We sell turret tooling from a catalogue to small turning shops whose lathes have no bar feeder.
They want a three-jaw gripper that takes the bar's end, draws it out when the chuck opens, and lets go.

1. Bars: round, every diameter from 3 to 80 mm, with no parts to change.
2. Pull: steel bars up to 3 m long and 95 kg, lying in the spindle liner (friction 0.2), at a supply pressure of 1.03 bar. The turret makes the pulling stroke.
3. Supply: the lathe's coolant, or compressed air. It must close fully at 0.5 bar and bear 19.3 bar for any length of time. No electrical connection.
4. Speed: from fully open to fully closed in half a second on 10 litres of coolant a minute.
5. Release: it opens by itself when the supply stops. Some lathes trap pressure behind a check valve. There, after one adjustment with a hand tool, it must let go at once and open fully within 10 seconds.
6. Holder: a 40 mm H7 bore, 50 mm deep, with coolant through it. Side screws bear on the shank between 10 and 28 mm behind the holder's face.
7. Room: neighbouring tools leave a circle of 120 mm about the holder's axis. Nothing may reach more than 135 mm ahead of the holder's face, at any point of its motion.
8. Mass: 1.5 kg at most, so that the turret can index at full speed.
9. Duty: up to 1,000 bars gripped a day, among chips and coolant.
10. Upkeep: worn gripping surfaces are changed with a hexagon key while the tool stays in the turret.
11. Volume: 1,200 a year.

## Design

**What the bar asks**

The bar slides in its liner and is never lifted. The pull is 0.2 × 95 × 9.81 = 186 N, or 62 N on each of three jaws. A 3 m steel bar of 95 kg is 72 mm thick, and thinner bars are lighter. So the grip is sized on a 72 mm bar at 1.03 bar. The hard case for strength is a large bar at 19.3 bar.

**1. Claws that swing**

A jaw on a straight slide must travel 38.5 mm and keep about 20 mm in its guide. With its edge 40 mm off the axis, its outer end stands at 60 mm or more. That uses up the 120 mm circle. Swinging claws fit a 105 mm circle. Each pivots 6.7 mm off the axis and turns 64 degrees. The edges open to about 83 mm and shut to 2.4 mm with play counted.

**2. The barrel moves and the piston stands**

A piston moving in a fixed barrel that is closed in front needs 23 mm of empty cylinder ahead of it, and the yoke that works the claws comes in front of that. The closed claws already reach about 120 mm ahead of the holder, so that makes 143 mm against 135 allowed. Here the housing is the barrel. It slides 23.1 mm forward over a fixed piston, and a ring groove in it carries the claws' heels along. The spring sits in a boss inside the cylinder, and the hollow piston closes over the boss. All this fits in a housing 70 mm long.

**3. A 60 mm bore**

- Area: π/4 × (60² − 14²) = 2,673 mm². This gives 275 N at 1.03 bar and 5.16 kN at 19.3 bar.
- Speed sets the upper limit. Half a second brings 83 ml, enough for a 69 mm bore at this stroke.
- Grip sets the lower limit. On a 72 mm bar, spring and seal leave 188 N, which is 1,275 N mm on each claw. The pull also swings the claw inward, so each jaw presses with (1,275 + 62 × 29.3) / 33.7 = 92 N. The edge must hold 62/92 = 0.67 of that. With a 40 mm bore and the same spring and seal drag it would be 1.05.

**4. Edges that bite**

Plain pads with a friction of 0.4 would hold only about 70 N in all at 1.03 bar. The jaws therefore have sharp edges, whose flanks rise at 30 degrees toward the shank. On a 72 mm bar the claw's swing makes that 41 degrees, and tan 41° = 0.87 before any friction. The front edge takes bars up to 76 mm and the rear edge takes larger ones. The jaws are separate pieces of case-hardened 16MnCr5. A lip in the claw's hook takes the load, and one M3 screw keeps the jaw in place.

**5. Rollers on an aluminium wall**

- Each claw has two rollers of 8 × 7 mm, each carrying 5,160 / 6 = 860 N. Contact pressure is about 780 MPa.
- 7075-T6 first yields at about 840 MPa and 6061-T6 at about 460, so the housing is 7075, hard anodised. A single roller would double the load and raise the pressure to about 1,100 MPa.
- The housing holds about 120 cm³ of metal. Steel would add some 0.6 kg and take the tool past 1.5 kg.
- The heel is 22 mm long. At mid-stroke the rollers pass just over 0.4 mm inside the band that closes the groove. A 24 mm heel would strike it.
- The axle is 5 mm. Bending is 860 N × 4.35 mm / 12.05 mm³ = 310 MPa. At 3 mm it would be about 1,400 MPa.

**6. One rod carries the pull**

The housing drives the claws forward, and their pins pull on the rod's hub with up to 5.16 kN. The rod runs through the piston into the shank on an M10 thread. Tightened to 13 N m it clamps with about 13,000 / (0.2 × 10) = 6.5 kN. Friction can scatter that by a quarter, down to 4.9 kN, so whether the joint always stays shut has to be worked out from its stiffness. The shoulder presses on the piston with 6,500 / 43 = 150 MPa, about 0.55 of the yield of 6061-T6. Rod and shank are 42CrMo4.

**7. A spring between two limits**

It must beat the seal when open, yet yield to half a bar when shut. Wire of 2 mm, 22.5 mm mean diameter and 7.5 working turns give 1.64 N/mm: 54 N open and 92 N shut. With 25 N of seal drag the claws shut at 117 / 2,673 = 0.044 MPa, or 0.44 bar. The spring's rear seat is a pressed-in bronze bush. It also guides the rod's stem and forms the closed stop.

**8. Coolant ways, and a way out**

Two 5 mm inlets in the shank feed a ring channel in its front face. The channel meets the piston's two 4 mm ports at whatever angle the thread tightens. Three claws centre the bar at any angle too, so nothing needs clocking. The stem has no seal: a 0.05 mm fit leaks an estimated 0.3 to 0.8 litres a minute at 19.3 bar and flushes the nose. For lathes with a check valve, a bleed screw in the housing is left one turn open. There are no hoses or cables.

**Making 1,200 a year**

- Shank, piston, rod, bush, axles and rollers: turned from bar. The shank is ground to h6; axles and rollers are hardened and ground.
- Housing: turned at both ends, the cylinder milled round its boss and then bored, the claw slots sawn.
- Band: turned from tube.
- Claws: laser-cut, drilled, hardened, and ground to 3 mm.
- Jaws: milled, case-hardened, edges ground.
- Bought: U-cup 48 × 60 × 6, dowel pins 4 × 12, M3 screws, E-clips, bleed screw. The spring is coiled.

**Putting it together**

1. Put the first set screw into the face of the rod's hub. Fit claws 1 and 2, each pin pushed up to that screw, then the second screw, claw 3 with its pin, and the third screw. Each claw gets its jaw as it goes on.
2. Press the bush into the housing and ream its bore again. Fit the bleed screw.
3. Drop in the spring, then the rod from the front, and hold it against 54 N.
4. Push the piston with its greased seal in from the rear.
5. Screw on the shank. Tighten the rod with a 5 mm key through the shank's middle hole.
6. Push each axle, with one roller on it, through its heel along the open ring groove. Add the second roller and the clip.
7. Press the band on from the rear.

A jaw changes with a 2 mm key. A claw needs band, axles, shank and set screws off.

**Check against the brief**

1. Bars of 3 to 80 mm: met as drawn, 2.4 to 83 mm, but not shown for every tool at the small end. With four lengths held to 0.02 mm, the closed stop may still fall 0.13 mm short. The jaws then shut to 2.98 mm, and a 3 mm bar to h9 may measure 2.975 mm. The bush's end must be trimmed to each tool, or those lengths held closer.
2. 95 kg at 1.03 bar: to be tested. It rests on the edges' bite, needing 0.67 of the pressing force at 72 mm and about 0.72 at 60 mm, where the flanks stand steeper, both before pivot friction. Blunt jaws must be changed, and the edges mark the bar.
3. Closing at 0.5 bar: to be tested. By calculation it takes 0.44 bar before friction in guides and pivots, for which about 17 N is left. Bearing 19.3 bar: to be tested. The groove wall has only 7% in hand if the rollers share evenly. If one can take over 58% of its claw's load, the wall needs a steel facing. The grip lasts only as long as the pressure.
4. Half a second: met by calculation, 62 ml at 167 ml/s = 0.37 s.
5. Opening by itself: met by calculation when nothing pulls on the bar. The spring still has 54 N at the open end, against 25 N of seal drag. Letting go of a bar still under pull isn't shown, as the pull swings the claws inward: the turret may first have to ease back toward the chuck. With a check valve: to be tested, both for letting go at once and for opening fully, estimated at 6 seconds.
6. Holder: met. The shank is 40 h6 × 40 mm, with its flat from 7 to 31 mm. It is clamped with its front face 1 mm out of the holder, because the open housing ends level with that face and could strike the holder. Nothing sets this gap yet: a 1 mm gauge must come with the tool.
7. Room: met, a 105 mm circle and 121 mm ahead.
8. Mass: met, estimated at 1.1 kg.
9. Duty: to be tested. The claw slots stay open to chips, and need wipers if a claw jams. The groove wall's fatigue has to be worked out. On air the housing lands harder on the piston's collar, at an estimated 70 to 185 MPa.
10. Jaw change in the turret: met, one screw each.
11. Volume: the processes chosen suit about 5 tools a working day, but machine hours are still to be worked out. Not costed.

design.py (build123d, millimetres) builds the pieces and their assembly, and ends with product, the parts list, where each made piece names the folder of its shop programs. Its other words: bodies: what moves as one, the first standing still; joins: how the copies of a body hold; joints: a tree, each at 0 in the pose drawn; stops: copies that meet at the end of a range; loops: pins that close a linkage; springs: their two ends; order: each copy with the way it comes from, and how far; show: about six seconds of the product at work; stands: false if it is held, hung or bolted down; mounted: what a wall, door or bench holds; along: threaded on before the wire is fixed; part_of: the larger machine; carries: the load of its use; yearly: how many are made in a year; spec: the ratings, loads, sizes and flows of such a product; drives: what moves each axis; tools: tool points with their payload; tolerances: datums, sizes and fits that matter, by piece.

FILE: design.py
"""Coolant-driven three-claw bar puller for a CNC lathe's turret, for bars of 3 to 80 mm.

Shank, piston and rod stand still. Coolant drives the housing forward over the piston, a ring groove in the housing
carries the rollers on the claws' heels along, and the claws swing shut. A spring draws the housing back and opens them.
"""
from math import asin, cos, degrees, hypot, pi, radians, sin, sqrt, tan

from build123d import *


CLAWS = 3
STROKE = 23.1  # the jaws come in from 83 to 2.4 mm across, the joints' play counted: past a 3 mm bar, and short of each other at 1.6
LEAD_IN = 0.5  # chamfer on lands and shaft ends
LEAD_ANGLE = 20  # where the seal enters the cylinder, and on press fits
EDGE_BREAK = 0.3
RUN_PLAY = 0.03  # close fits, on the diameter
DRILL_POINT = 140

# Housing: z runs back from its nose. It is of 7075, hard anodised, because the rollers bear on its groove's wall
BODY_D = 68.3
BODY_L = 70
DOME_D = 69.2  # the dome's rim is the band's shoulder
DOME_R = 9.5
REAR_CHAMFER = 2
HUB_BORE = 26
SLOT_W = 3.25
PLUG_Z = 26.3
PLUG_ANGLE = 60
PLUG_SUNK = 0.2  # when shut: the band slides over it
# Under the band: its seat, the ring groove for the rollers, and the slots' sawn floors
BAND_SEAT_D = 68.6
GROOVE_W = 8.1
GROOVE_D = 39
SAW_D = 63
SAW_AT = (18, -7)  # the saw's centre: radius, z
# The cylinder and the boss that holds the spring
CYLINDER_D = 60
CYLINDER_Z = 31.5
CYLINDER_BORED_Z = 33.3  # the seal's track is bored to here, Ra 0.4
CYLINDER_LEAD = 3  # its mouth is 0.5 wider than the seal's free lip
BORING_STOCK = 0.2
BOSS_D = 37
BOSS_Z = 62.5
BOSS_R = 4
HUB_BORE_L = 57.5
SEAT_BORE = 18
FLOOR_R = 1.5  # the cutter leaves this radius at the boss's root too
# The bleed plug's port, the valve seat in its floor, and the hole to that from the cylinder's floor
PLUG_TAP_L = 9
VALVE_D = 3
VALVE_SEAT = 0.2
BLEED_D = 3.5
BLEED_R = 20.7
BLEED_Z = 24.3

# Band: it covers the ring groove, is pressed onto its seat up to the dome, and is pushed off by its front rim
BAND_D = 70.4
BAND_PRESS = 0.08  # bore JS8 on a js8 seat
BAND_L = 12.5
BAND_WAIST_D = 70.1
BAND_RIMS = (2.5, 1.2)  # front, rear
BAND_RAMP = 0.3

# Rod: z runs back from the hub's face
HUB_PROUD = 3.5  # of the housing's nose, claws open
HUB_CHAMFER = 0.8
LOCK_R = 9  # three set screws, with thread locker, stand across the pin holes: each pin is pushed up to one, and shut in by the next
LOCK_SUNK = 0.1
# Inside the hub
HUB_PLAY = 0.08
HUB_L = 11
HUB_SLOT_L = 10
HUB_GUIDE_L = 9.5  # behind this the hub is relieved, and the spring's room vents through the slots
HUB_RELIEF_D = 25
PIVOT_Z = 5
PIVOT_R = 6.7
LOCK_TAP_L = 6
LOCK_DRILL_L = 7.5
# Pin holes, with lengths from the slot's middle. To change claws: band, axles, shank and set screws off, and the pins push out
PIN_HOLE = 4.02
PIN_ENTRIES = (-1, 1, 1)  # the side from which each pin goes in
PIN_SPOT_D, PIN_SPOT_L = 5, 9  # a spot face, on which the drill starts square
PIN_REAM_L = 6.5
PIN_DRILL_D, PIN_DRILL_L = 3.8, 7
PUSH_OUT_D = 2.5
# Spigot, stem, pilot and M10 tail, with a socket for the key that tightens it in the shank
SPIGOT_D = 20
SPIGOT_Z = 21.5
STEM_BORE = 14
STEM_PLAY = 0.05  # the stem has no seal: 0.3 to 0.8 litres a minute leak along its bush at the highest pressure, and flush the nose
PILOT_BORE = 10.5  # H7 in piston and shank, which the pilot centres
PILOT_L = 13.5
TAIL_D = 10
TAIL_PITCH = 1.5
TAIL_L = 35.5
TAIL_THREAD_L = 19.5
TAIL_CHAMFER = 1
TAIL_KEY, TAIL_KEY_L, TAIL_DRILL_L = 5, 6, 8
CENTRE_D, CENTRE_ANGLE = 6.4, 60

# Piston, clamped between the stem's shoulder and the shank: z runs back from its nose. 3.6 mm of its land stay in the bore at full stroke
PISTON_L = 38
PISTON_PLAY = 0.15
PISTON_LIP_D = 51
PISTON_LIP_L = 1.5
SEAL_GROOVE_W = 6.5
RECESS_D = 40
RECESS_L = 32
RECESS_MOUTH_R = 3
COLLAR_D = 20  # the housing's boss rests on it, round the spring seat, when the claws are open
PORT_D = 4
PORT_R = 10.5

# Shank: round tool shank 40 h6 with a clamping flat, for a lathe's 40 mm side-lock holder with coolant through its bore
SHANK_D = 40
SHANK_L = 40
SHANK_CHAMFER = 1.2
FLAT_DEPTH = 1.7
FLAT_Z = (7, 31)
FLAT_ANGLE = 30  # wherever the thread tightens: three claws centre the bar at any angle
# Its pilot bore and thread (tightened to 13 N m), two inlets, and a ring groove that joins them to the piston's ports at any angle
SHANK_PILOT_L = 10
SHANK_TAP_L = 31
INLET_D = 5
GALLERY_W = 5.4
GALLERY_R = 10
GALLERY_L = 2

# Return spring: 54 N open and 92 N shut (G 70 GPa; shear 435 and 740 MPa). It opens against twice the seal's drag, and 0.5 bar closes it
SPRING_D = 24.5
SPRING_WIRE = 2
SPRING_COILS = 7.5
SPRING_FREE = 82
# The spring's seat is the stem's bronze bush and the closed stop. It is pressed in: no tool reaches such a ring recess in the housing
SEAT_FLANGE_D = 25.5
SEAT_FLANGE_L = 1
SEAT_PRESS = 0.05  # js7 in H7; its bore is reamed again once it is in
SEAT_SUNK = 0.3  # its neck ends inside the boss, clear of the piston's collar
# The closed stop may be 0.13 short or 0.18 long. Four lengths set it, each cut in one holding and held to 0.02: pivots to the spigot's
# face, the seat's end to its flange, the hub bore's floor to the groove's rear wall, and pivot to axle in the claw

# Claw: x back and y outward from its pivot; the head stands square to these
CLAW_T = 3  # ground on both faces
OPEN_TILT = 4  # the open claw leans back by this
HOOK_AT = (-22.7, 32.2)
HOOK_R = 7.5
NOTCH_ANGLE = -16  # round the hook, where the front edge begins
HEAD_FRONT = -4.6  # from the hook's centre, as are the next three
HEAD_TOP = 12
HEAD_BACK = 11
JAW_SCREW_AT = (7, 9)
JAW_SCREW_HOLE = 3.4  # the jaw is pushed home in the hook before its screw is tightened
FRONT_LEAN = 5
HEAD_R = 1.5
BACK_ANGLE = 45
BACK_R = 3
CLAW_EDGE = 0.2  # broken by tumbling
# Root and heel
ROOT_R = 4
PIVOT_HOLE = 4.04  # on a 4 m6 pin
HEEL_L = 22  # pivot to roller: the rollers pass over 0.4 clear of the band at mid-stroke
HEEL_ANGLE = 33.5
HEEL_R = 4.5
THROAT_R = 4

# Jaw: from the hook's centre. The front edge grips bars to 76 mm, the rear edge larger ones; from 14 mm on, the pull draws them tighter
JAW_T = 2  # tapped through: the screw only keeps the jaw from turning in the hook
GRIP_R = 5.2
LIP_PLAY = 0.02
FRONT_EDGE_Y = 3.1
REAR_EDGE_Y = 1.8
EDGE_BEVEL = 30  # both edges are ground sharp, with a flank that rises toward the shank: it bites into the bar and draws it
SIDE_BEVEL = 2.5
JAW_BACK = 8
JAW_HEEL_X = 13.3

# Rollers and headed axles. At the highest pressure the groove's wall bears 780 MPa and stays elastic; an axle bends with 310 MPa
ROLLER_D = 8
ROLLER_L = 7
ROLLER_EDGE = 0.2
AXLE_D = 5
AXLE_HEAD_D, AXLE_HEAD_L = 7, 1
AXLE_END = 1
END_PLAY = 0.2
CLIP_GROOVE_W = 0.7

# Bought parts
PIN_D, PIN_L = 4, 12  # ISO 8734
M3, M3_PITCH, M3_TIP_D = 3, 0.5, 2.3
LOCK_L, LOCK_KEY = 5, 1.5  # ISO 4026
JAW_SCREW_L, JAW_SCREW_HEAD_D, JAW_SCREW_HEAD_L, JAW_SCREW_KEY = 6, 5.5, 2, 2  # DIN 7984
CLIP_BORE, CLIP_D, CLIP_T = 3.2, 7, 0.6  # DIN 6799
SEAL_BORE, SEAL_L = 48, 6  # U-cup: 6.8 over its lips, squeezed 12% between groove and cylinder; greased, it drags 25 N at most without pressure
PLUG_D, PLUG_PITCH, PLUG_KEY = 8, 1, 4  # bleed screw
# Its cone shuts the valve seat at 1 N m; backed off, it drains the cylinder through its socket, and a nylon patch keeps it set
PLUG_L, PLUG_THREAD_L, PLUG_KEY_L = 11, 7, 4
PLUG_NECK_D, PLUG_TIP_D, PLUG_BORE, PLUG_CROSS_D = 5.5, 2, 2, 1.5

# Worked out
SECTOR = 360 / CLAWS
AXIS_Z = BAND_D / 2
BAND_Z = DOME_R
BAND_BORE = BAND_SEAT_D - BAND_PRESS
HUB_D = HUB_BORE - HUB_PLAY
STEM_D = STEM_BORE - STEM_PLAY
PILOT_D = PILOT_BORE - RUN_PLAY
PISTON_D = CYLINDER_D - PISTON_PLAY
CAVITY_D = CYLINDER_D - 2 * BORING_STOCK
FLARE = 2 * tan(radians(LEAD_ANGLE))  # of a lead-in's diameter, per mm
CYLINDER_MOUTH_D = CYLINDER_D + CYLINDER_LEAD * FLARE
BAND_MOUTH_D = BAND_BORE + EDGE_BREAK * FLARE
BAND_SEAT_Z = BAND_Z + BAND_L - LEAD_IN
PORT_L = PLUG_SUNK + PLUG_L - VALVE_SEAT - (VALVE_D - PLUG_TIP_D) / 2
SHOULDER_Z = HUB_PROUD + BOSS_Z
PILOT_Z = SHOULDER_Z + PILOT_L
ROD_L = SHOULDER_Z + TAIL_L
CENTRE_L = CENTRE_D / 2 / tan(radians(CENTRE_ANGLE / 2))
SHANK_X = HUB_PROUD + BODY_L
PISTON_X = SHANK_X - PISTON_L
COLLAR_Z = SHOULDER_Z - PISTON_X
SEAT_X = HUB_PROUD + HUB_BORE_L
SEAT_L = SEAT_X - SPIGOT_Z - STROKE  # its end meets the rod's spigot when the claws are shut
SEAT_NECK_D, SEAT_NECK_L = SEAT_BORE + SEAT_PRESS, BOSS_Z - HUB_BORE_L - SEAT_SUNK
SPRING_L = SEAT_X - SEAT_FLANGE_L - HUB_L
HEEL_AT = (HEEL_L * sin(radians(HEEL_ANGLE)), HEEL_L * cos(radians(HEEL_ANGLE)))
HEEL_BACK = HEEL_L * sin(radians(HEEL_ANGLE + OPEN_TILT))
GROOVE_Z = PIVOT_Z + HEEL_BACK - HUB_PROUD - GROOVE_W / 2
SWING = HEEL_ANGLE + OPEN_TILT + degrees(asin((STROKE - HEEL_BACK) / HEEL_L))
CLIP_Z = CLAW_T / 2 + ROLLER_L + END_PLAY
AXLE_L = 2 * CLIP_Z + CLIP_GROOVE_W + AXLE_END  # under the head
FRONT_EDGE = (HEAD_FRONT, FRONT_EDGE_Y)
REAR_EDGE = (sqrt(GRIP_R**2 - REAR_EDGE_Y**2), REAR_EDGE_Y)
JAW_HEEL = (JAW_HEEL_X, REAR_EDGE_Y + (JAW_HEEL_X - REAR_EDGE[0]) * tan(radians(EDGE_BEVEL)))
BROW_AT = (HEAD_FRONT + (HEAD_TOP - FRONT_EDGE_Y) * tan(radians(FRONT_LEAN)), HEAD_TOP)

UP = (Align.CENTER, Align.CENTER, Align.MIN)
DOWN = (Align.CENTER, Align.CENTER, Align.MAX)


def polar(r, angle):
    return r * cos(radians(angle)), r * sin(radians(angle))


def on_head(x, y):
    """A place on the claw, given from its hook's centre."""
    return HOOK_AT[0] + x, HOOK_AT[1] + y


def rims(piece, *places):
    """The round edges about the axis at each (diameter, z)."""
    circles = piece.edges().filter_by(GeomType.CIRCLE)
    return [e for e in circles for d, z in places if abs(2 * e.radius - d) < 1e-3 and (e.arc_center - Vector(0, 0, z)).length < 1e-3]


def corner(sketch, at):
    return sketch.vertices().sort_by_distance((*at, 0))[0]


def point_of(d):
    """The length of a drill's point."""
    return d / 2 / tan(radians(DRILL_POINT / 2))


def turned_hole(*outline):
    """A hole down from z = 0, from the (diameter, depth) of its corners."""
    with BuildPart(mode=Mode.PRIVATE) as hole:
        with BuildSketch(Plane.XZ):
            Polygon((0, 0), *[(d / 2, -depth) for d, depth in outline], align=None)
        revolve(axis=Axis.Z)
    return hole.part


def thread_mouth(d, pitch, tap_l):
    """The corners of a tapped hole's chamfer and thread, down to its core hole."""
    return (d + 2 * EDGE_BREAK, 0), (d, EDGE_BREAK), (d, tap_l), (d - pitch, tap_l)


def make_housing():
    valve_l = BODY_D / 2 - BLEED_R
    port = turned_hole(*thread_mouth(PLUG_D, PLUG_PITCH, PLUG_TAP_L), (PLUG_D - PLUG_PITCH, PORT_L), (VALVE_D + 2 * VALVE_SEAT, PORT_L),
                       (VALVE_D, PORT_L + VALVE_SEAT), (VALVE_D, valve_l), (0, valve_l))
    with BuildPart() as housing:
        with BuildSketch(Plane.XZ) as outside:
            with BuildLine():
                dome = RadiusArc((DOME_D / 2 - DOME_R, 0), (DOME_D / 2, BAND_Z), -DOME_R)
                Polyline(dome @ 1, (BAND_SEAT_D / 2, BAND_Z), (BAND_SEAT_D / 2, BAND_SEAT_Z), (BODY_D / 2, BAND_SEAT_Z + LEAD_IN), (BODY_D / 2, BODY_L),
                         (0, BODY_L), (0, 0), dome @ 0)
            make_face()
            chamfer(corner(outside, (BODY_D / 2, BODY_L)), REAR_CHAMFER)
            with Locations((GROOVE_D / 2, GROOVE_Z)):
                Rectangle(DOME_D, GROOVE_W, align=Align.MIN, mode=Mode.SUBTRACT)
        revolve(axis=Axis.Z)
        # the cylinder, round the boss that holds the spring
        with BuildSketch(Plane.XZ) as cavity:
            Polygon((0, BOSS_Z), (BOSS_D / 2, BOSS_Z), (BOSS_D / 2, CYLINDER_Z), (CAVITY_D / 2, CYLINDER_Z), (CAVITY_D / 2, CYLINDER_BORED_Z - BORING_STOCK),
                    (CYLINDER_D / 2, CYLINDER_BORED_Z), (CYLINDER_D / 2, BODY_L - CYLINDER_LEAD), (CYLINDER_MOUTH_D / 2, BODY_L), (0, BODY_L), align=None)
            fillet(corner(cavity, (BOSS_D / 2, BOSS_Z)), BOSS_R)
            fillet([corner(cavity, (d / 2, CYLINDER_Z)) for d in (BOSS_D, CAVITY_D)], FLOOR_R)
        revolve(axis=Axis.Z, mode=Mode.SUBTRACT)
        # the hub's guide, and the bore for the spring seat
        Cylinder(HUB_BORE / 2, HUB_BORE_L, align=UP, mode=Mode.SUBTRACT)
        Cylinder(SEAT_BORE / 2, BODY_L, align=UP, mode=Mode.SUBTRACT)
        chamfer(rims(housing, (HUB_BORE, 0), (SEAT_BORE, HUB_BORE_L), (BAND_SEAT_D, GROOVE_Z), (BAND_SEAT_D, GROOVE_Z + GROOVE_W)), EDGE_BREAK)
        # slots for the claws
        with BuildSketch(*[Plane.XZ.rotated((0, 0, k * SECTOR)) for k in range(CLAWS)]):
            with Locations(SAW_AT):
                Circle(SAW_D / 2)
        extrude(amount=SLOT_W / 2, both=True, mode=Mode.SUBTRACT)
        # bleed port
        with Locations(Rot(0, 0, PLUG_ANGLE) * Pos(BODY_D / 2, 0, PLUG_Z) * Rot(0, 90, 0)):
            add(port, mode=Mode.SUBTRACT)
        with Locations((*polar(BLEED_R, PLUG_ANGLE), BLEED_Z)):
            Cylinder(BLEED_D / 2, BODY_L, align=UP, mode=Mode.SUBTRACT)
    return housing.part


def make_band():
    front, rear = BAND_RIMS[0], BAND_L - BAND_RIMS[1]
    with BuildPart() as band:
        with BuildSketch(Plane.XZ):
            Polygon((BAND_MOUTH_D / 2, 0), (BAND_D / 2, 0), (BAND_D / 2, front), (BAND_WAIST_D / 2, front + BAND_RAMP), (BAND_WAIST_D / 2, rear - BAND_RAMP),
                    (BAND_D / 2, rear), (BAND_D / 2, BAND_L), (BAND_BORE / 2, BAND_L), (BAND_BORE / 2, EDGE_BREAK), align=None)
        revolve(axis=Axis.Z)
        chamfer(rims(band, (BAND_D, 0), (BAND_D, BAND_L)), EDGE_BREAK)
    return band.part


def make_rod():
    lock_hole = turned_hole(*thread_mouth(M3, M3_PITCH, LOCK_TAP_L), (M3 - M3_PITCH, LOCK_DRILL_L), (0, LOCK_DRILL_L + point_of(M3 - M3_PITCH)))
    key_hole = turned_hole((CENTRE_D, 0), (TAIL_KEY, CENTRE_L * (1 - TAIL_KEY / CENTRE_D)), (TAIL_KEY, TAIL_DRILL_L), (0, TAIL_DRILL_L + point_of(TAIL_KEY)))
    spot, reamed, drilled = HUB_D / 2 - PIN_SPOT_L, HUB_D / 2 + PIN_REAM_L, HUB_D / 2 + PIN_DRILL_L
    pin_hole = turned_hole((PIN_SPOT_D, 0), (PIN_SPOT_D, spot), (PIN_HOLE + 2 * EDGE_BREAK, spot), (PIN_HOLE, spot + EDGE_BREAK), (PIN_HOLE, reamed), (PIN_DRILL_D, reamed),
                           (PIN_DRILL_D, drilled), (PUSH_OUT_D, drilled + point_of(PIN_DRILL_D - PUSH_OUT_D)), (PUSH_OUT_D, HUB_D), (0, HUB_D))
    with BuildPart() as rod:
        with BuildSketch(Plane.XZ):  # hub, spigot, stem, pilot and thread
            Polygon((0, 0), (HUB_D / 2, 0), (HUB_D / 2, HUB_GUIDE_L - LEAD_IN), (HUB_RELIEF_D / 2, HUB_GUIDE_L), (HUB_RELIEF_D / 2, HUB_L), (SPIGOT_D / 2, HUB_L),
                    (SPIGOT_D / 2, SPIGOT_Z), (STEM_D / 2, SPIGOT_Z), (STEM_D / 2, SHOULDER_Z), (PILOT_D / 2, SHOULDER_Z), (PILOT_D / 2, PILOT_Z - LEAD_IN),
                    (TAIL_D / 2, PILOT_Z), (TAIL_D / 2, ROD_L), (0, ROD_L), align=None)
        revolve(axis=Axis.Z)
        chamfer(rims(rod, (HUB_D, 0)), HUB_CHAMFER)
        chamfer(rims(rod, (HUB_RELIEF_D, HUB_L), (SPIGOT_D, SPIGOT_Z), (STEM_D, SHOULDER_Z)), EDGE_BREAK)
        chamfer(rims(rod, (TAIL_D, ROD_L)), TAIL_CHAMFER)
        # centre hole and hexagon socket
        with Locations((0, 0, ROD_L)):
            add(key_hole, mode=Mode.SUBTRACT)
        with BuildSketch(Plane.XY.offset(ROD_L)):
            RegularPolygon((TAIL_KEY + RUN_PLAY) / 2, 6, major_radius=False)
        extrude(amount=-TAIL_KEY_L, mode=Mode.SUBTRACT)
        # slots for the claws
        with BuildSketch():
            with PolarLocations(HUB_BORE / 2, CLAWS):
                Rectangle(HUB_BORE, SLOT_W)
        extrude(amount=HUB_SLOT_L, mode=Mode.SUBTRACT)
        chamfer(rod.edges().filter_by(GeomType.LINE).group_by(Axis.Z)[0], EDGE_BREAK)
        # pin holes, and a set screw where two of them meet
        for k, side in enumerate(PIN_ENTRIES):
            with Locations(Rot(0, 0, k * SECTOR) * Pos(PIVOT_R, side * HUB_D / 2, PIVOT_Z) * Rot(-90 * side, 0, 0)):
                add(pin_hole, mode=Mode.SUBTRACT)
        with PolarLocations(LOCK_R, CLAWS, SECTOR / 2):
            add(lock_hole, rotation=(180, 0, 0), mode=Mode.SUBTRACT)
    return rod.part


def make_piston():
    groove_end = PISTON_LIP_L + SEAL_GROOVE_W
    with BuildPart() as piston:
        with BuildSketch(Plane.XZ) as profile:
            Polygon((RECESS_D / 2, 0), (PISTON_LIP_D / 2, 0), (PISTON_LIP_D / 2, PISTON_LIP_L), (SEAL_BORE / 2, PISTON_LIP_L), (SEAL_BORE / 2, groove_end),
                    (PISTON_D / 2, groove_end), (PISTON_D / 2, PISTON_L), (PILOT_BORE / 2, PISTON_L), (PILOT_BORE / 2, COLLAR_Z), (COLLAR_D / 2, COLLAR_Z),
                    (COLLAR_D / 2, RECESS_L), (RECESS_D / 2, RECESS_L), align=None)
            fillet(corner(profile, (RECESS_D / 2, 0)), RECESS_MOUTH_R)
            fillet(corner(profile, (RECESS_D / 2, RECESS_L)), BOSS_R)
        revolve(axis=Axis.Z)
        chamfer(rims(piston, (PISTON_LIP_D, 0), (PISTON_D, PISTON_L)), LEAD_IN)
        chamfer(rims(piston, (PISTON_D, groove_end), (PILOT_BORE, COLLAR_Z)), EDGE_BREAK)
        with Locations((0, 0, PISTON_L)), PolarLocations(PORT_R, 2, 90):
            Hole(PORT_D / 2)
    return piston.part


def make_shank():
    with BuildPart() as shank:
        Cylinder(SHANK_D / 2, SHANK_L, align=UP)
        Cylinder(PILOT_BORE / 2, SHANK_PILOT_L, align=UP, mode=Mode.SUBTRACT)
        Cylinder(TAIL_D / 2, SHANK_TAP_L, align=UP, mode=Mode.SUBTRACT)
        Cylinder((TAIL_D - TAIL_PITCH) / 2, SHANK_L, align=UP, mode=Mode.SUBTRACT)
        chamfer(rims(shank, (SHANK_D, 0)), LEAD_IN)
        chamfer(rims(shank, (PILOT_BORE, 0)), EDGE_BREAK)
        chamfer(rims(shank, (SHANK_D, SHANK_L)), SHANK_CHAMFER)
        # coolant ways
        with BuildSketch():
            Circle(GALLERY_R + GALLERY_W / 2)
            Circle(GALLERY_R - GALLERY_W / 2, mode=Mode.SUBTRACT)
        extrude(amount=GALLERY_L, mode=Mode.SUBTRACT)
        with Locations((0, 0, SHANK_L)), PolarLocations(GALLERY_R, 2, 90):
            Hole(INLET_D / 2)
        # clamping flat
        with BuildSketch(Plane.XZ):
            with Locations((SHANK_D / 2 - FLAT_DEPTH, FLAT_Z[0])):
                Rectangle(SHANK_D, FLAT_Z[1] - FLAT_Z[0], align=Align.MIN)
        extrude(amount=SHANK_D / 2, both=True, mode=Mode.SUBTRACT)
    return shank.part


def make_spring():
    with BuildPart() as spring:
        with BuildSketch():
            Circle(SPRING_D / 2)
            Circle(SPRING_D / 2 - SPRING_WIRE, mode=Mode.SUBTRACT)
        extrude(amount=SPRING_L)
    return spring.part


def make_spring_seat():
    with BuildPart() as seat:
        with BuildSketch(Plane.XZ):  # neck, flange and spigot
            Polygon((STEM_BORE / 2, -SEAT_NECK_L), ((SEAT_NECK_D - LEAD_IN * FLARE) / 2, -SEAT_NECK_L), (SEAT_NECK_D / 2, LEAD_IN - SEAT_NECK_L), (SEAT_NECK_D / 2, 0),
                    (SEAT_FLANGE_D / 2, 0), (SEAT_FLANGE_D / 2, SEAT_FLANGE_L), (SPIGOT_D / 2, SEAT_FLANGE_L), (SPIGOT_D / 2, SEAT_L), (STEM_BORE / 2, SEAT_L), align=None)
        revolve(axis=Axis.Z)
        chamfer(rims(seat, (SEAT_FLANGE_D, 0), (SPIGOT_D, SEAT_L), (STEM_BORE, SEAT_L)), EDGE_BREAK)
    return seat.part


def claw_outline(hook_r=HOOK_R):
    notch = on_head(*polar(hook_r, NOTCH_ANGLE))
    front = HEAD_TOP * sin(radians(FRONT_LEAN)) - BROW_AT[0] * cos(radians(FRONT_LEAN))  # from the hook's centre to the front face
    tip = on_head(*polar(hook_r, 90 - FRONT_LEAN + degrees(asin(front / hook_r))))
    brow, crown = on_head(*BROW_AT), on_head(HEAD_BACK, HEAD_TOP)
    heel_top, heel_bottom = HEEL_AT[1] + HEEL_R, HEEL_AT[1] - HEEL_R
    nape = (crown[0] + (crown[1] - heel_top) / tan(radians(BACK_ANGLE)), heel_top)
    throat = (ROOT_R, heel_bottom)
    root = Vector(notch).normalized().rotate(Axis.Z, 90 - degrees(asin(ROOT_R / hypot(*notch)))) * ROOT_R  # the front edge is tangent to the root
    with BuildSketch(mode=Mode.PRIVATE) as outline:
        with BuildLine():
            Polyline(tip, brow, crown, nape, (HEEL_AT[0], heel_top))
            ThreePointArc((HEEL_AT[0], heel_top), (HEEL_AT[0] + HEEL_R, HEEL_AT[1]), (HEEL_AT[0], heel_bottom))
            Polyline((HEEL_AT[0], heel_bottom), throat, (ROOT_R, 0))
            ThreePointArc((ROOT_R, 0), (0, -ROOT_R), root)
            Line(root, notch)
            ThreePointArc(notch, on_head(0, hook_r), tip)
        make_face()
        fillet(corner(outline, brow), HEAD_R)
        fillet(corner(outline, crown), BACK_R)
        fillet([corner(outline, nape), corner(outline, throat)], THROAT_R)
    return outline.sketch


def make_claw():
    outline = claw_outline()
    with BuildPart() as claw:
        extrude(outline, amount=CLAW_T / 2, both=True)
        chamfer(claw.faces().filter_by(Axis.Z).edges(), CLAW_EDGE)
        with Locations((0, 0, CLAW_T / 2)):
            CounterSinkHole(PIVOT_HOLE / 2, PIVOT_HOLE / 2 + EDGE_BREAK, counter_sink_angle=90)
            with Locations(HEEL_AT):
                CounterSinkHole(AXLE_D / 2, AXLE_D / 2 + EDGE_BREAK, counter_sink_angle=90)
            with Locations(on_head(*JAW_SCREW_AT)):
                Hole(JAW_SCREW_HOLE / 2)
    return claw.part


def jaw_outline(stock=0):
    """With stock for grinding on the hollow and on the two edges' flanks."""
    r, rise = GRIP_R - stock, Vector(polar(1, EDGE_BEVEL))
    front, heel = (Vector(x, y - stock / rise.X) for x, y in (FRONT_EDGE, JAW_HEEL))
    # where each flank meets the hollow
    gullet, rear = (p + rise * (side * sqrt(r**2 - p.cross(rise).Z ** 2) - p.dot(rise)) for p, side in ((front, -1), (heel, 1)))
    with BuildSketch(mode=Mode.PRIVATE) as outline:
        with BuildLine():
            Polyline(gullet, front, BROW_AT, (JAW_BACK, HEAD_TOP), heel, rear)
            ThreePointArc(rear, (0, r), gullet)
        make_face()
        fillet([corner(outline, BROW_AT), corner(outline, JAW_HEEL)], HEAD_R)
        fillet(corner(outline, (JAW_BACK, HEAD_TOP)), BACK_R)
    return outline.sketch


def make_jaw():
    outline = jaw_outline()
    with BuildPart() as jaw:
        extrude(outline, amount=JAW_T, dir=(0, 0, -1))
        # the lip lies in the claw's hook, which takes the gripping force
        with BuildSketch() as lip:
            add(outline)
            Circle(HOOK_R - LIP_PLAY, mode=Mode.INTERSECT)
        extrude(lip.sketch, amount=CLAW_T, dir=(0, 0, 1))
        # the plate is bevelled, so that three jaws can meet round a thin bar
        with Locations((0, 0, -JAW_T)):
            Cone(GRIP_R + SIDE_BEVEL, GRIP_R, SIDE_BEVEL, align=UP, mode=Mode.SUBTRACT)
        with Locations(JAW_SCREW_AT):
            Hole(M3 / 2)
    return jaw.part


def make_axle():
    with BuildPart() as axle:
        Cylinder(AXLE_HEAD_D / 2, AXLE_HEAD_L, align=DOWN)
        Cylinder((AXLE_D - RUN_PLAY) / 2, AXLE_L, align=UP)
        chamfer(rims(axle, (AXLE_HEAD_D, -AXLE_HEAD_L)), EDGE_BREAK)
        chamfer(rims(axle, (AXLE_D - RUN_PLAY, AXLE_L)), LEAD_IN)
        with BuildSketch(Plane.XY.offset(2 * CLIP_Z)):
            Circle(AXLE_D)
            Circle(CLIP_BORE / 2, mode=Mode.SUBTRACT)
        extrude(amount=CLIP_GROOVE_W, mode=Mode.SUBTRACT)
    return axle.part


def make_roller():
    with BuildPart() as roller:
        with BuildSketch():
            Circle(ROLLER_D / 2)
            Circle(AXLE_D / 2, mode=Mode.SUBTRACT)
        extrude(amount=ROLLER_L)
        chamfer(rims(roller, (ROLLER_D, 0), (ROLLER_D, ROLLER_L)), ROLLER_EDGE)
        chamfer(rims(roller, (AXLE_D, 0), (AXLE_D, ROLLER_L)), EDGE_BREAK)
    return roller.part


def make_seal():
    r, w = SEAL_BORE / 2, (CYLINDER_D - SEAL_BORE) / 2
    section = ((0.07, 0), (0.93, 0), (0.98, 0.06), (0.97, 0.4), (1.14, 0.82), (1.02, 1), (0.9, 1), (0.66, 0.3), (0.34, 0.3), (0.24, 1), (0.1, 1), (0, 0.82), (0.05, 0.4), (0.02, 0.06))
    with BuildPart() as seal:
        with BuildSketch(Plane.XZ):  # heel, outer lip, the open U, inner lip, as it sits on the piston before the cylinder squeezes it
            Polygon(*[(r + across * w, along * SEAL_L) for across, along in section], align=None)
        revolve(axis=Axis.Z)
    return seal.part


def make_pivot_pin():
    with BuildPart() as pin:
        Cylinder(PIN_D / 2, PIN_L, align=UP)
        chamfer(pin.edges().filter_by(GeomType.CIRCLE), EDGE_BREAK)
    return pin.part


def make_lock_screw():
    with BuildPart() as screw:
        Cylinder(M3 / 2, LOCK_L, align=DOWN)
        chamfer(rims(screw, (M3, -LOCK_L)), (M3 - M3_TIP_D) / 2)
        with BuildSketch():
            RegularPolygon(LOCK_KEY / 2, 6, major_radius=False)
        extrude(amount=-0.4 * LOCK_L, mode=Mode.SUBTRACT)
    return screw.part


def make_jaw_screw():
    with BuildPart() as screw:
        Cylinder(JAW_SCREW_HEAD_D / 2, JAW_SCREW_HEAD_L, align=UP)
        Cylinder(M3 / 2, JAW_SCREW_L, align=DOWN)
        fillet(rims(screw, (JAW_SCREW_HEAD_D, JAW_SCREW_HEAD_L)), EDGE_BREAK)
        chamfer(rims(screw, (M3, -JAW_SCREW_L)), (M3 - M3_TIP_D) / 2)
        with BuildSketch(Plane.XY.offset(JAW_SCREW_HEAD_L)):
            RegularPolygon(JAW_SCREW_KEY / 2, 6, major_radius=False)
        extrude(amount=-0.75 * JAW_SCREW_HEAD_L, mode=Mode.SUBTRACT)
    return screw.part


def make_plug():
    cone_l = (PLUG_NECK_D - PLUG_TIP_D) / 2
    cross_z = (PLUG_THREAD_L + PLUG_L - cone_l) / 2
    with BuildPart() as plug:
        Cylinder(PLUG_D / 2, PLUG_THREAD_L, align=DOWN)
        Cylinder(PLUG_NECK_D / 2, PLUG_L, align=DOWN)
        chamfer(rims(plug, (PLUG_D, 0), (PLUG_D, -PLUG_THREAD_L)), LEAD_IN)
        chamfer(rims(plug, (PLUG_NECK_D, -PLUG_L)), cone_l)
        with BuildSketch():
            RegularPolygon(PLUG_KEY / 2, 6, major_radius=False)
        extrude(amount=-PLUG_KEY_L, mode=Mode.SUBTRACT)
        Cone(PLUG_KEY / 2 - LEAD_IN, PLUG_KEY / 2 + LEAD_IN, 2 * LEAD_IN, align=DOWN, mode=Mode.SUBTRACT)
        # the way from the neck to the socket
        Cylinder(PLUG_BORE / 2, PLUG_L - cone_l, align=DOWN, mode=Mode.SUBTRACT)
        with Locations((0, 0, -cross_z)):
            Cylinder(PLUG_CROSS_D / 2, PLUG_D, rotation=(90, 0, 0), mode=Mode.SUBTRACT)
    return plug.part


def make_clip():
    with BuildPart() as clip:
        with BuildSketch():
            Circle(CLIP_D / 2)
            Circle(CLIP_BORE / 2, mode=Mode.SUBTRACT)
            Rectangle(CLIP_D, 0.85 * CLIP_BORE, align=(Align.MIN, Align.CENTER), mode=Mode.SUBTRACT)
        extrude(amount=CLIP_T)
    return clip.part


def on_axis(x, turn=0):
    """A place on the tool's axis, x behind the hub's face: z points to the shank, and x up before the turn."""
    return Plane((x, 0, AXIS_Z), x_dir=(0, 0, 1), z_dir=(1, 0, 0)).location * Rot(0, 0, turn)


FLIP = Rot(180, 0, 0)
PIVOTS = [Pos(0, 0, AXIS_Z) * Rot(k * SECTOR, 0, 0) * Plane.XZ.location * Pos(PIVOT_Z, PIVOT_R) for k in range(CLAWS)]
BLADES = [pivot * Rot(0, 0, -OPEN_TILT) for pivot in PIVOTS]
HEELS = [blade * Pos(*HEEL_AT) * Rot(0, 0, OPEN_TILT - 90) for blade in BLADES]  # x points to the tool's axis
SIDES = [heel * side for heel in HEELS for side in (Rot(0, 0, 0), FLIP)]
PLUG_AT = on_axis(HUB_PROUD + PLUG_Z, PLUG_ANGLE) * Pos(BODY_D / 2 - PLUG_SUNK, 0, 0) * Rot(0, 90, 0)

if __name__ == "__main__":
    claw, jaw, jaw_screw, axle, roller = make_claw(), make_jaw(), make_jaw_screw(), make_axle(), make_roller()
    pivot_pin, lock_screw, clip = make_pivot_pin(), make_lock_screw(), make_clip()
    assembly = Compound(children=[
        on_axis(SHANK_X, FLAT_ANGLE) * make_shank(),  # Shank-1
        on_axis(PISTON_X, FLAT_ANGLE) * make_piston(),  # Piston-1
        on_axis(PISTON_X + PISTON_LIP_L + SEAL_GROOVE_W) * FLIP * make_seal(),  # Piston seal-1
        on_axis(0) * make_rod(),  # Rod-1
        on_axis(HUB_L) * make_spring(),  # Return spring-1
        on_axis(SEAT_X) * FLIP * make_spring_seat(),  # Spring seat-1
        on_axis(HUB_PROUD) * make_housing(),  # Housing-1
        on_axis(HUB_PROUD + BAND_Z) * make_band(),  # Band-1
        PLUG_AT * make_plug(),  # Bleed plug-1
        *[pivot * Pos(0, 0, -PIN_L / 2) * pivot_pin for pivot in PIVOTS],  # Pivot pin
        *[on_axis(LOCK_SUNK, (k + 0.5) * SECTOR) * Pos(LOCK_R, 0, 0) * FLIP * lock_screw for k in range(CLAWS)],  # Set screw
        *[blade * claw for blade in BLADES],  # Claw
        *[blade * Pos(*HOOK_AT, -CLAW_T / 2) * jaw for blade in BLADES],  # Jaw
        *[blade * Pos(*on_head(*JAW_SCREW_AT), CLAW_T / 2) * jaw_screw for blade in BLADES],  # Jaw screw
        *[heel * Pos(0, 0, -CLIP_Z) * axle for heel in HEELS],  # Roller axle
        *[side * Pos(0, 0, (CLAW_T + END_PLAY) / 2) * roller for side in SIDES],  # Roller
        *[heel * Pos(0, 0, CLIP_Z) * clip for heel in HEELS],  # E-clip
    ])


def point(place, *at):
    return list((place * Pos(*at)).position) if at else list(place.position)


def way(place, *along):
    return list((place * Pos(*along)).position - place.position)


def thread(male, d, pitch, start, end):
    return {"male": male, "d": d, "pitch": pitch, "from": start, "to": end}


def claw_steps(k):
    """Claw, pin, jaw and screw number k + 1 go onto the hub; the pin stops at a set screw."""
    n = k + 1
    return [
        {"put": [f"Claw-{n}"], "from": [-1, 0, 0], "travel": 30},
        {"put": [f"Pivot pin-{n}"], "from": way(PIVOTS[k], 0, 0, PIN_ENTRIES[k]), "travel": 25},
        {"put": [f"Jaw-{n}"], "from": way(PIVOTS[k], 0, 0, -1), "travel": 10},
        {"put": [f"Jaw screw-{n}"], "from": way(PIVOTS[k], 0, 0, 1), "travel": 10},
    ]


def lock_step(n):
    return {"put": [f"Set screw-{n}"], "from": [-1, 0, 0], "travel": 10}


def heel_steps(k):
    """An axle, with one roller on it, is pushed through a heel along the open ring groove and held by its head for the second roller and the clip."""
    n, across = k + 1, way(HEELS[k], 0, 0, 1)
    return [
        {"group": f"axle {n}", "steps": [{"put": [f"Roller axle-{n}"]}, {"put": [f"Roller-{2 * n}"], "from": across, "travel": 20}]},
        {"put": [f"@axle {n}"], "from": way(HEELS[k], 0, 0, -1), "travel": 40},
        {"put": [f"Roller-{2 * n - 1}"], "from": across, "travel": 30},
        {"put": [f"E-clip-{n}"], "from": way(HEELS[k], -1, 0, 0), "travel": 15},
    ]


# Supply: the lathe's coolant, or air, from the holder's bore through shank and piston. There is nothing electric.
# The cylinder empties back into the line; where a check valve shuts that, the bleed plug is set one turn open and drains it.
PULLING_BAR, MOST_BAR = 1.03, 19.3
AREA = pi / 4 * (CYLINDER_D**2 - STEM_BORE**2)
# At the lower pressure, less spring and seal, the edges must bite with 0.4 (80 mm bar) to 0.7 (72 mm) of their pressing force;
# their flanks stand at 32 to 41 degrees to those bars, and give 0.6 to 0.9 before any friction
BAR_KG = 95
LINER_FRICTION = 0.2
PULL = round(LINER_FRICTION * BAR_KG * 9.81)
PULLING_PUSH, PUSH = round(AREA * PULLING_BAR / 10), round(AREA * MOST_BAR / 10)
CLAW_TORQUE = PUSH / CLAWS * HEEL_L * cos(radians(HEEL_ANGLE + OPEN_TILT))  # N mm on each open claw
EDGES = on_head(*FRONT_EDGE), on_head(*REAR_EDGE)
FORWARD, BACK = [-1, 0, 0], [1, 0, 0]
NUMBERS = range(1, CLAWS + 1)

product = {
    "name": "Coolant-driven three-claw bar puller, 3 to 80 mm",
    "yearly": 1200,
    "part_of": "CNC lathe turret",
    "stands": False,
    "mounted": ["Shank-1"],
    "pieces": {
        "Shank": {"folder": "shank", "material": "alloy steel 42CrMo4", "finish": "ground steel", "threads": [thread(False, TAIL_D, TAIL_PITCH, [0, 0, SHANK_PILOT_L], [0, 0, SHANK_TAP_L])]},
        "Piston": {"folder": "piston", "material": "aluminium 6061-T6", "finish": "#221c1c anodised aluminium"},
        "Rod": {"folder": "rod", "material": "alloy steel 42CrMo4", "finish": "blackened steel", "threads": [thread(True, TAIL_D, TAIL_PITCH, [0, 0, ROD_L], [0, 0, ROD_L - TAIL_THREAD_L])]},
        "Housing": {"folder": "housing", "material": "aluminium 7075-T6", "finish": "#0c4f6e anodised aluminium"},
        "Band": {"folder": "band", "material": "aluminium 6061-T6", "finish": "#221c1c anodised aluminium"},
        "Spring seat": {"folder": "spring_seat", "material": "phosphor bronze", "finish": "bronze"},
        "Return spring": {"folder": "return_spring", "material": "stainless spring steel 301", "finish": "stainless steel"},
        "Claw": {"folder": "claw", "material": "alloy steel 42CrMo4", "finish": "blackened steel"},
        "Jaw": {"folder": "jaw", "material": "case-hardening steel 16MnCr5", "finish": "#cdb06c yellow zinc"},
        "Roller axle": {"folder": "roller_axle", "material": "stainless steel 420", "finish": "ground steel"},
        "Roller": {"folder": "roller", "material": "bearing steel 100Cr6", "finish": "ground steel"},
        "Piston seal": {"bought": "piston seal 48 x 60 x 6, low-friction u-cup with a thin lip, 25 bar", "material": "rubber NBR", "finish": "black rubber", "grams": 4.5},
        "Pivot pin": {"bought": "hardened dowel pin 4 m6 x 12, steel, ISO 8734", "material": "hardened steel, 60 HRC", "finish": "ground steel", "grams": 1.18},
        "Set screw": {"bought": "ISO4026 M3x5", "finish": "blackened steel"},
        "Jaw screw": {"bought": "low head socket screw DIN 7984 M3x6, steel 10.9", "material": "steel", "finish": "blackened steel", "grams": 0.65, "threads": [thread(True, M3, M3_PITCH, [0, 0, 0], [0, 0, -JAW_SCREW_L])]},
        "Bleed plug": {"bought": "headless bleed screw M8x1 x 11, cone seat, hexagon socket 4, with nylon patch", "material": "stainless steel", "finish": "steel", "grams": 2.6,
                       "threads": [thread(True, PLUG_D, PLUG_PITCH, [0, 0, 0], [0, 0, -PLUG_THREAD_L])]},
        "E-clip": {"bought": "DIN6799 3.2"},
    },
    # The two press fits
    "tolerances": {
        "Housing": {"features": [
            {"at": [0, SEAT_BORE / 2, HUB_BORE_L + SEAT_NECK_L / 2], "size": "H7"},
            *({"at": [0, BAND_SEAT_D / 2, z], "size": "js8"} for z in (BAND_Z + LEAD_IN, BAND_SEAT_Z - LEAD_IN)),
        ]},
        "Band": {"features": [{"at": [0, BAND_BORE / 2, BAND_L / 2], "size": "JS8"}]},
        "Spring seat": {"features": [{"at": [0, SEAT_NECK_D / 2, -SEAT_NECK_L / 2], "size": "js7"}]},
    },
    # Each axle floats in its heel between its head and its clip, and is counted with its claw
    "bodies": {
        "frame": ["Shank-1", "Piston-1", "Piston seal-1", "Rod-1"],
        "housing": ["Housing-1", "Band-1", "Bleed plug-1", "Spring seat-1"],
        **{f"claw {n}": [f"Claw-{n}", f"Jaw-{n}", f"Jaw screw-{n}", f"Roller axle-{n}", f"E-clip-{n}"] for n in NUMBERS},
        **{f"roller {i + 1}": [f"Roller-{i + 1}"] for i in range(len(SIDES))},
    },
    "joins": [
        ["Spring seat-1", "Housing-1", "press"],
        ["Band-1", "Housing-1", "press"],
        ["Rod-1", "Shank-1", "glue"],
        *([f"Set screw-{n}", "Rod-1", "glue"] for n in NUMBERS),
        *([f"Jaw screw-{n}", f"Jaw-{n}", "glue"] for n in NUMBERS),
    ],
    "joints": [
        {"name": "stroke", "type": "slide", "on": "frame", "moves": "housing", "at": point(on_axis(SHOULDER_Z)), "axis": FORWARD, "range": [0, STROKE]},
        *({"name": f"claw {k + 1}", "type": "hinge", "on": "frame", "moves": f"claw {k + 1}", "at": point(pivot), "axis": way(pivot, 0, 0, 1), "range": [0, SWING]} for k, pivot in enumerate(PIVOTS)),
        *({"name": f"roller {i + 1}", "type": "hinge", "on": f"claw {i // 2 + 1}", "moves": f"roller {i + 1}", "at": point(side, 0, 0, (CLAW_T + ROLLER_L) / 2), "axis": way(side, 0, 0, 1)} for i, side in enumerate(SIDES)),
    ],
    "loops": [{"between": ["housing", f"claw {k + 1}"], "type": "slot", "at": point(heel), "axis": way(heel, 0, 0, 1), "along": way(heel, 1, 0, 0)} for k, heel in enumerate(HEELS)],
    "stops": [
        {"joint": "stroke", "at": 0, "between": ["Housing-1", "Piston-1"]},
        {"joint": "stroke", "at": STROKE, "between": ["Spring seat-1", "Rod-1"]},
    ],
    "springs": [{"copy": "Return spring-1", "from": ["frame", point(on_axis(HUB_L))], "to": ["housing", point(on_axis(HUB_L + SPRING_L))]}],
    # The barrel travels and the piston stands. Rated at the highest working pressure, which it holds for any time; speed on 10 litres a minute
    "drives": [{"joint": "stroke", "by": ["Housing-1", "Piston-1"], "rated": PUSH, "peak": PUSH, "speed": 60}],
    # The payload is a bar that lies in the spindle's liner and is drawn along, as "carries" has it; the jaws never lift it
    "tools": [{"on": "Jaw-1", "at": point(BLADES[0], *EDGES[0]), "payload_kg": BAR_KG}],
    "carries": [{"on": [f"Jaw-{n}" for n in NUMBERS], "newtons": PULL, "way": FORWARD}],
    "order": [
        {"group": "head", "steps": [
            {"put": ["Rod-1"]},
            lock_step(1), *claw_steps(0), *claw_steps(1), lock_step(2), *claw_steps(2), lock_step(3),
        ]},
        {"group": "piston", "steps": [{"put": ["Piston-1"]}, {"put": ["Piston seal-1"], "from": FORWARD, "travel": 15}]},
        {"put": ["Housing-1"]},
        {"put": ["Spring seat-1"], "from": FORWARD, "travel": 70},
        {"put": ["Bleed plug-1"], "from": way(PLUG_AT, 0, 0, 1), "travel": 15},
        {"put": ["Return spring-1"], "from": FORWARD, "travel": 60},
        {"put": ["@head"], "from": FORWARD, "travel": 105},
        {"put": ["@piston"], "from": BACK, "travel": 70},
        {"put": ["Shank-1"], "from": BACK, "travel": 35},
        *(step for k in range(CLAWS) for step in heel_steps(k)),
        {"put": ["Band-1"], "from": BACK, "travel": 105},
    ],
    "show": [
        {"move": {"stroke": 12}, "seconds": 1},
        {"move": {"stroke": 12}, "seconds": 0.5},
        {"move": {"stroke": 0}, "seconds": 1},
        {"move": {"stroke": STROKE}, "seconds": 1.5},
        {"move": {"stroke": STROKE}, "seconds": 0.7},
        {"move": {"stroke": 0}, "seconds": 1.3},
    ],
    "spec": {
        "size": [134, None, None],
        "grams": 1100,
        "flows": [{"of": "coolant", "bar": MOST_BAR, "in": point(on_axis(SHANK_X + SHANK_L - 1, FLAT_ANGLE), 0, GALLERY_R, 0), "out": point(on_axis(PISTON_X + PISTON_LIP_L / 2), (CYLINDER_D + PISTON_LIP_D) / 4, 0, 0), "bore": 1}],
        "loads": [
            {"in": "Housing-1", "bar": MOST_BAR},
            {"on": "Housing-1", "newtons": PUSH, "way": FORWARD, "at": point(on_axis(SHOULDER_Z))},  # the coolant's whole push, along the axis
            *({"on": "Jaw-1", "newtons": round(CLAW_TORQUE / -edge[0]), "way": way(PIVOTS[0], 0, 1, 0), "at": point(BLADES[0], *edge)} for edge in EDGES),
        ],
        "work": [{"drive": "stroke", "by": "fluid", "out": "claw 1", "travel": 63, "newtons": 1200, "rated": PULLING_PUSH}],
    },
}
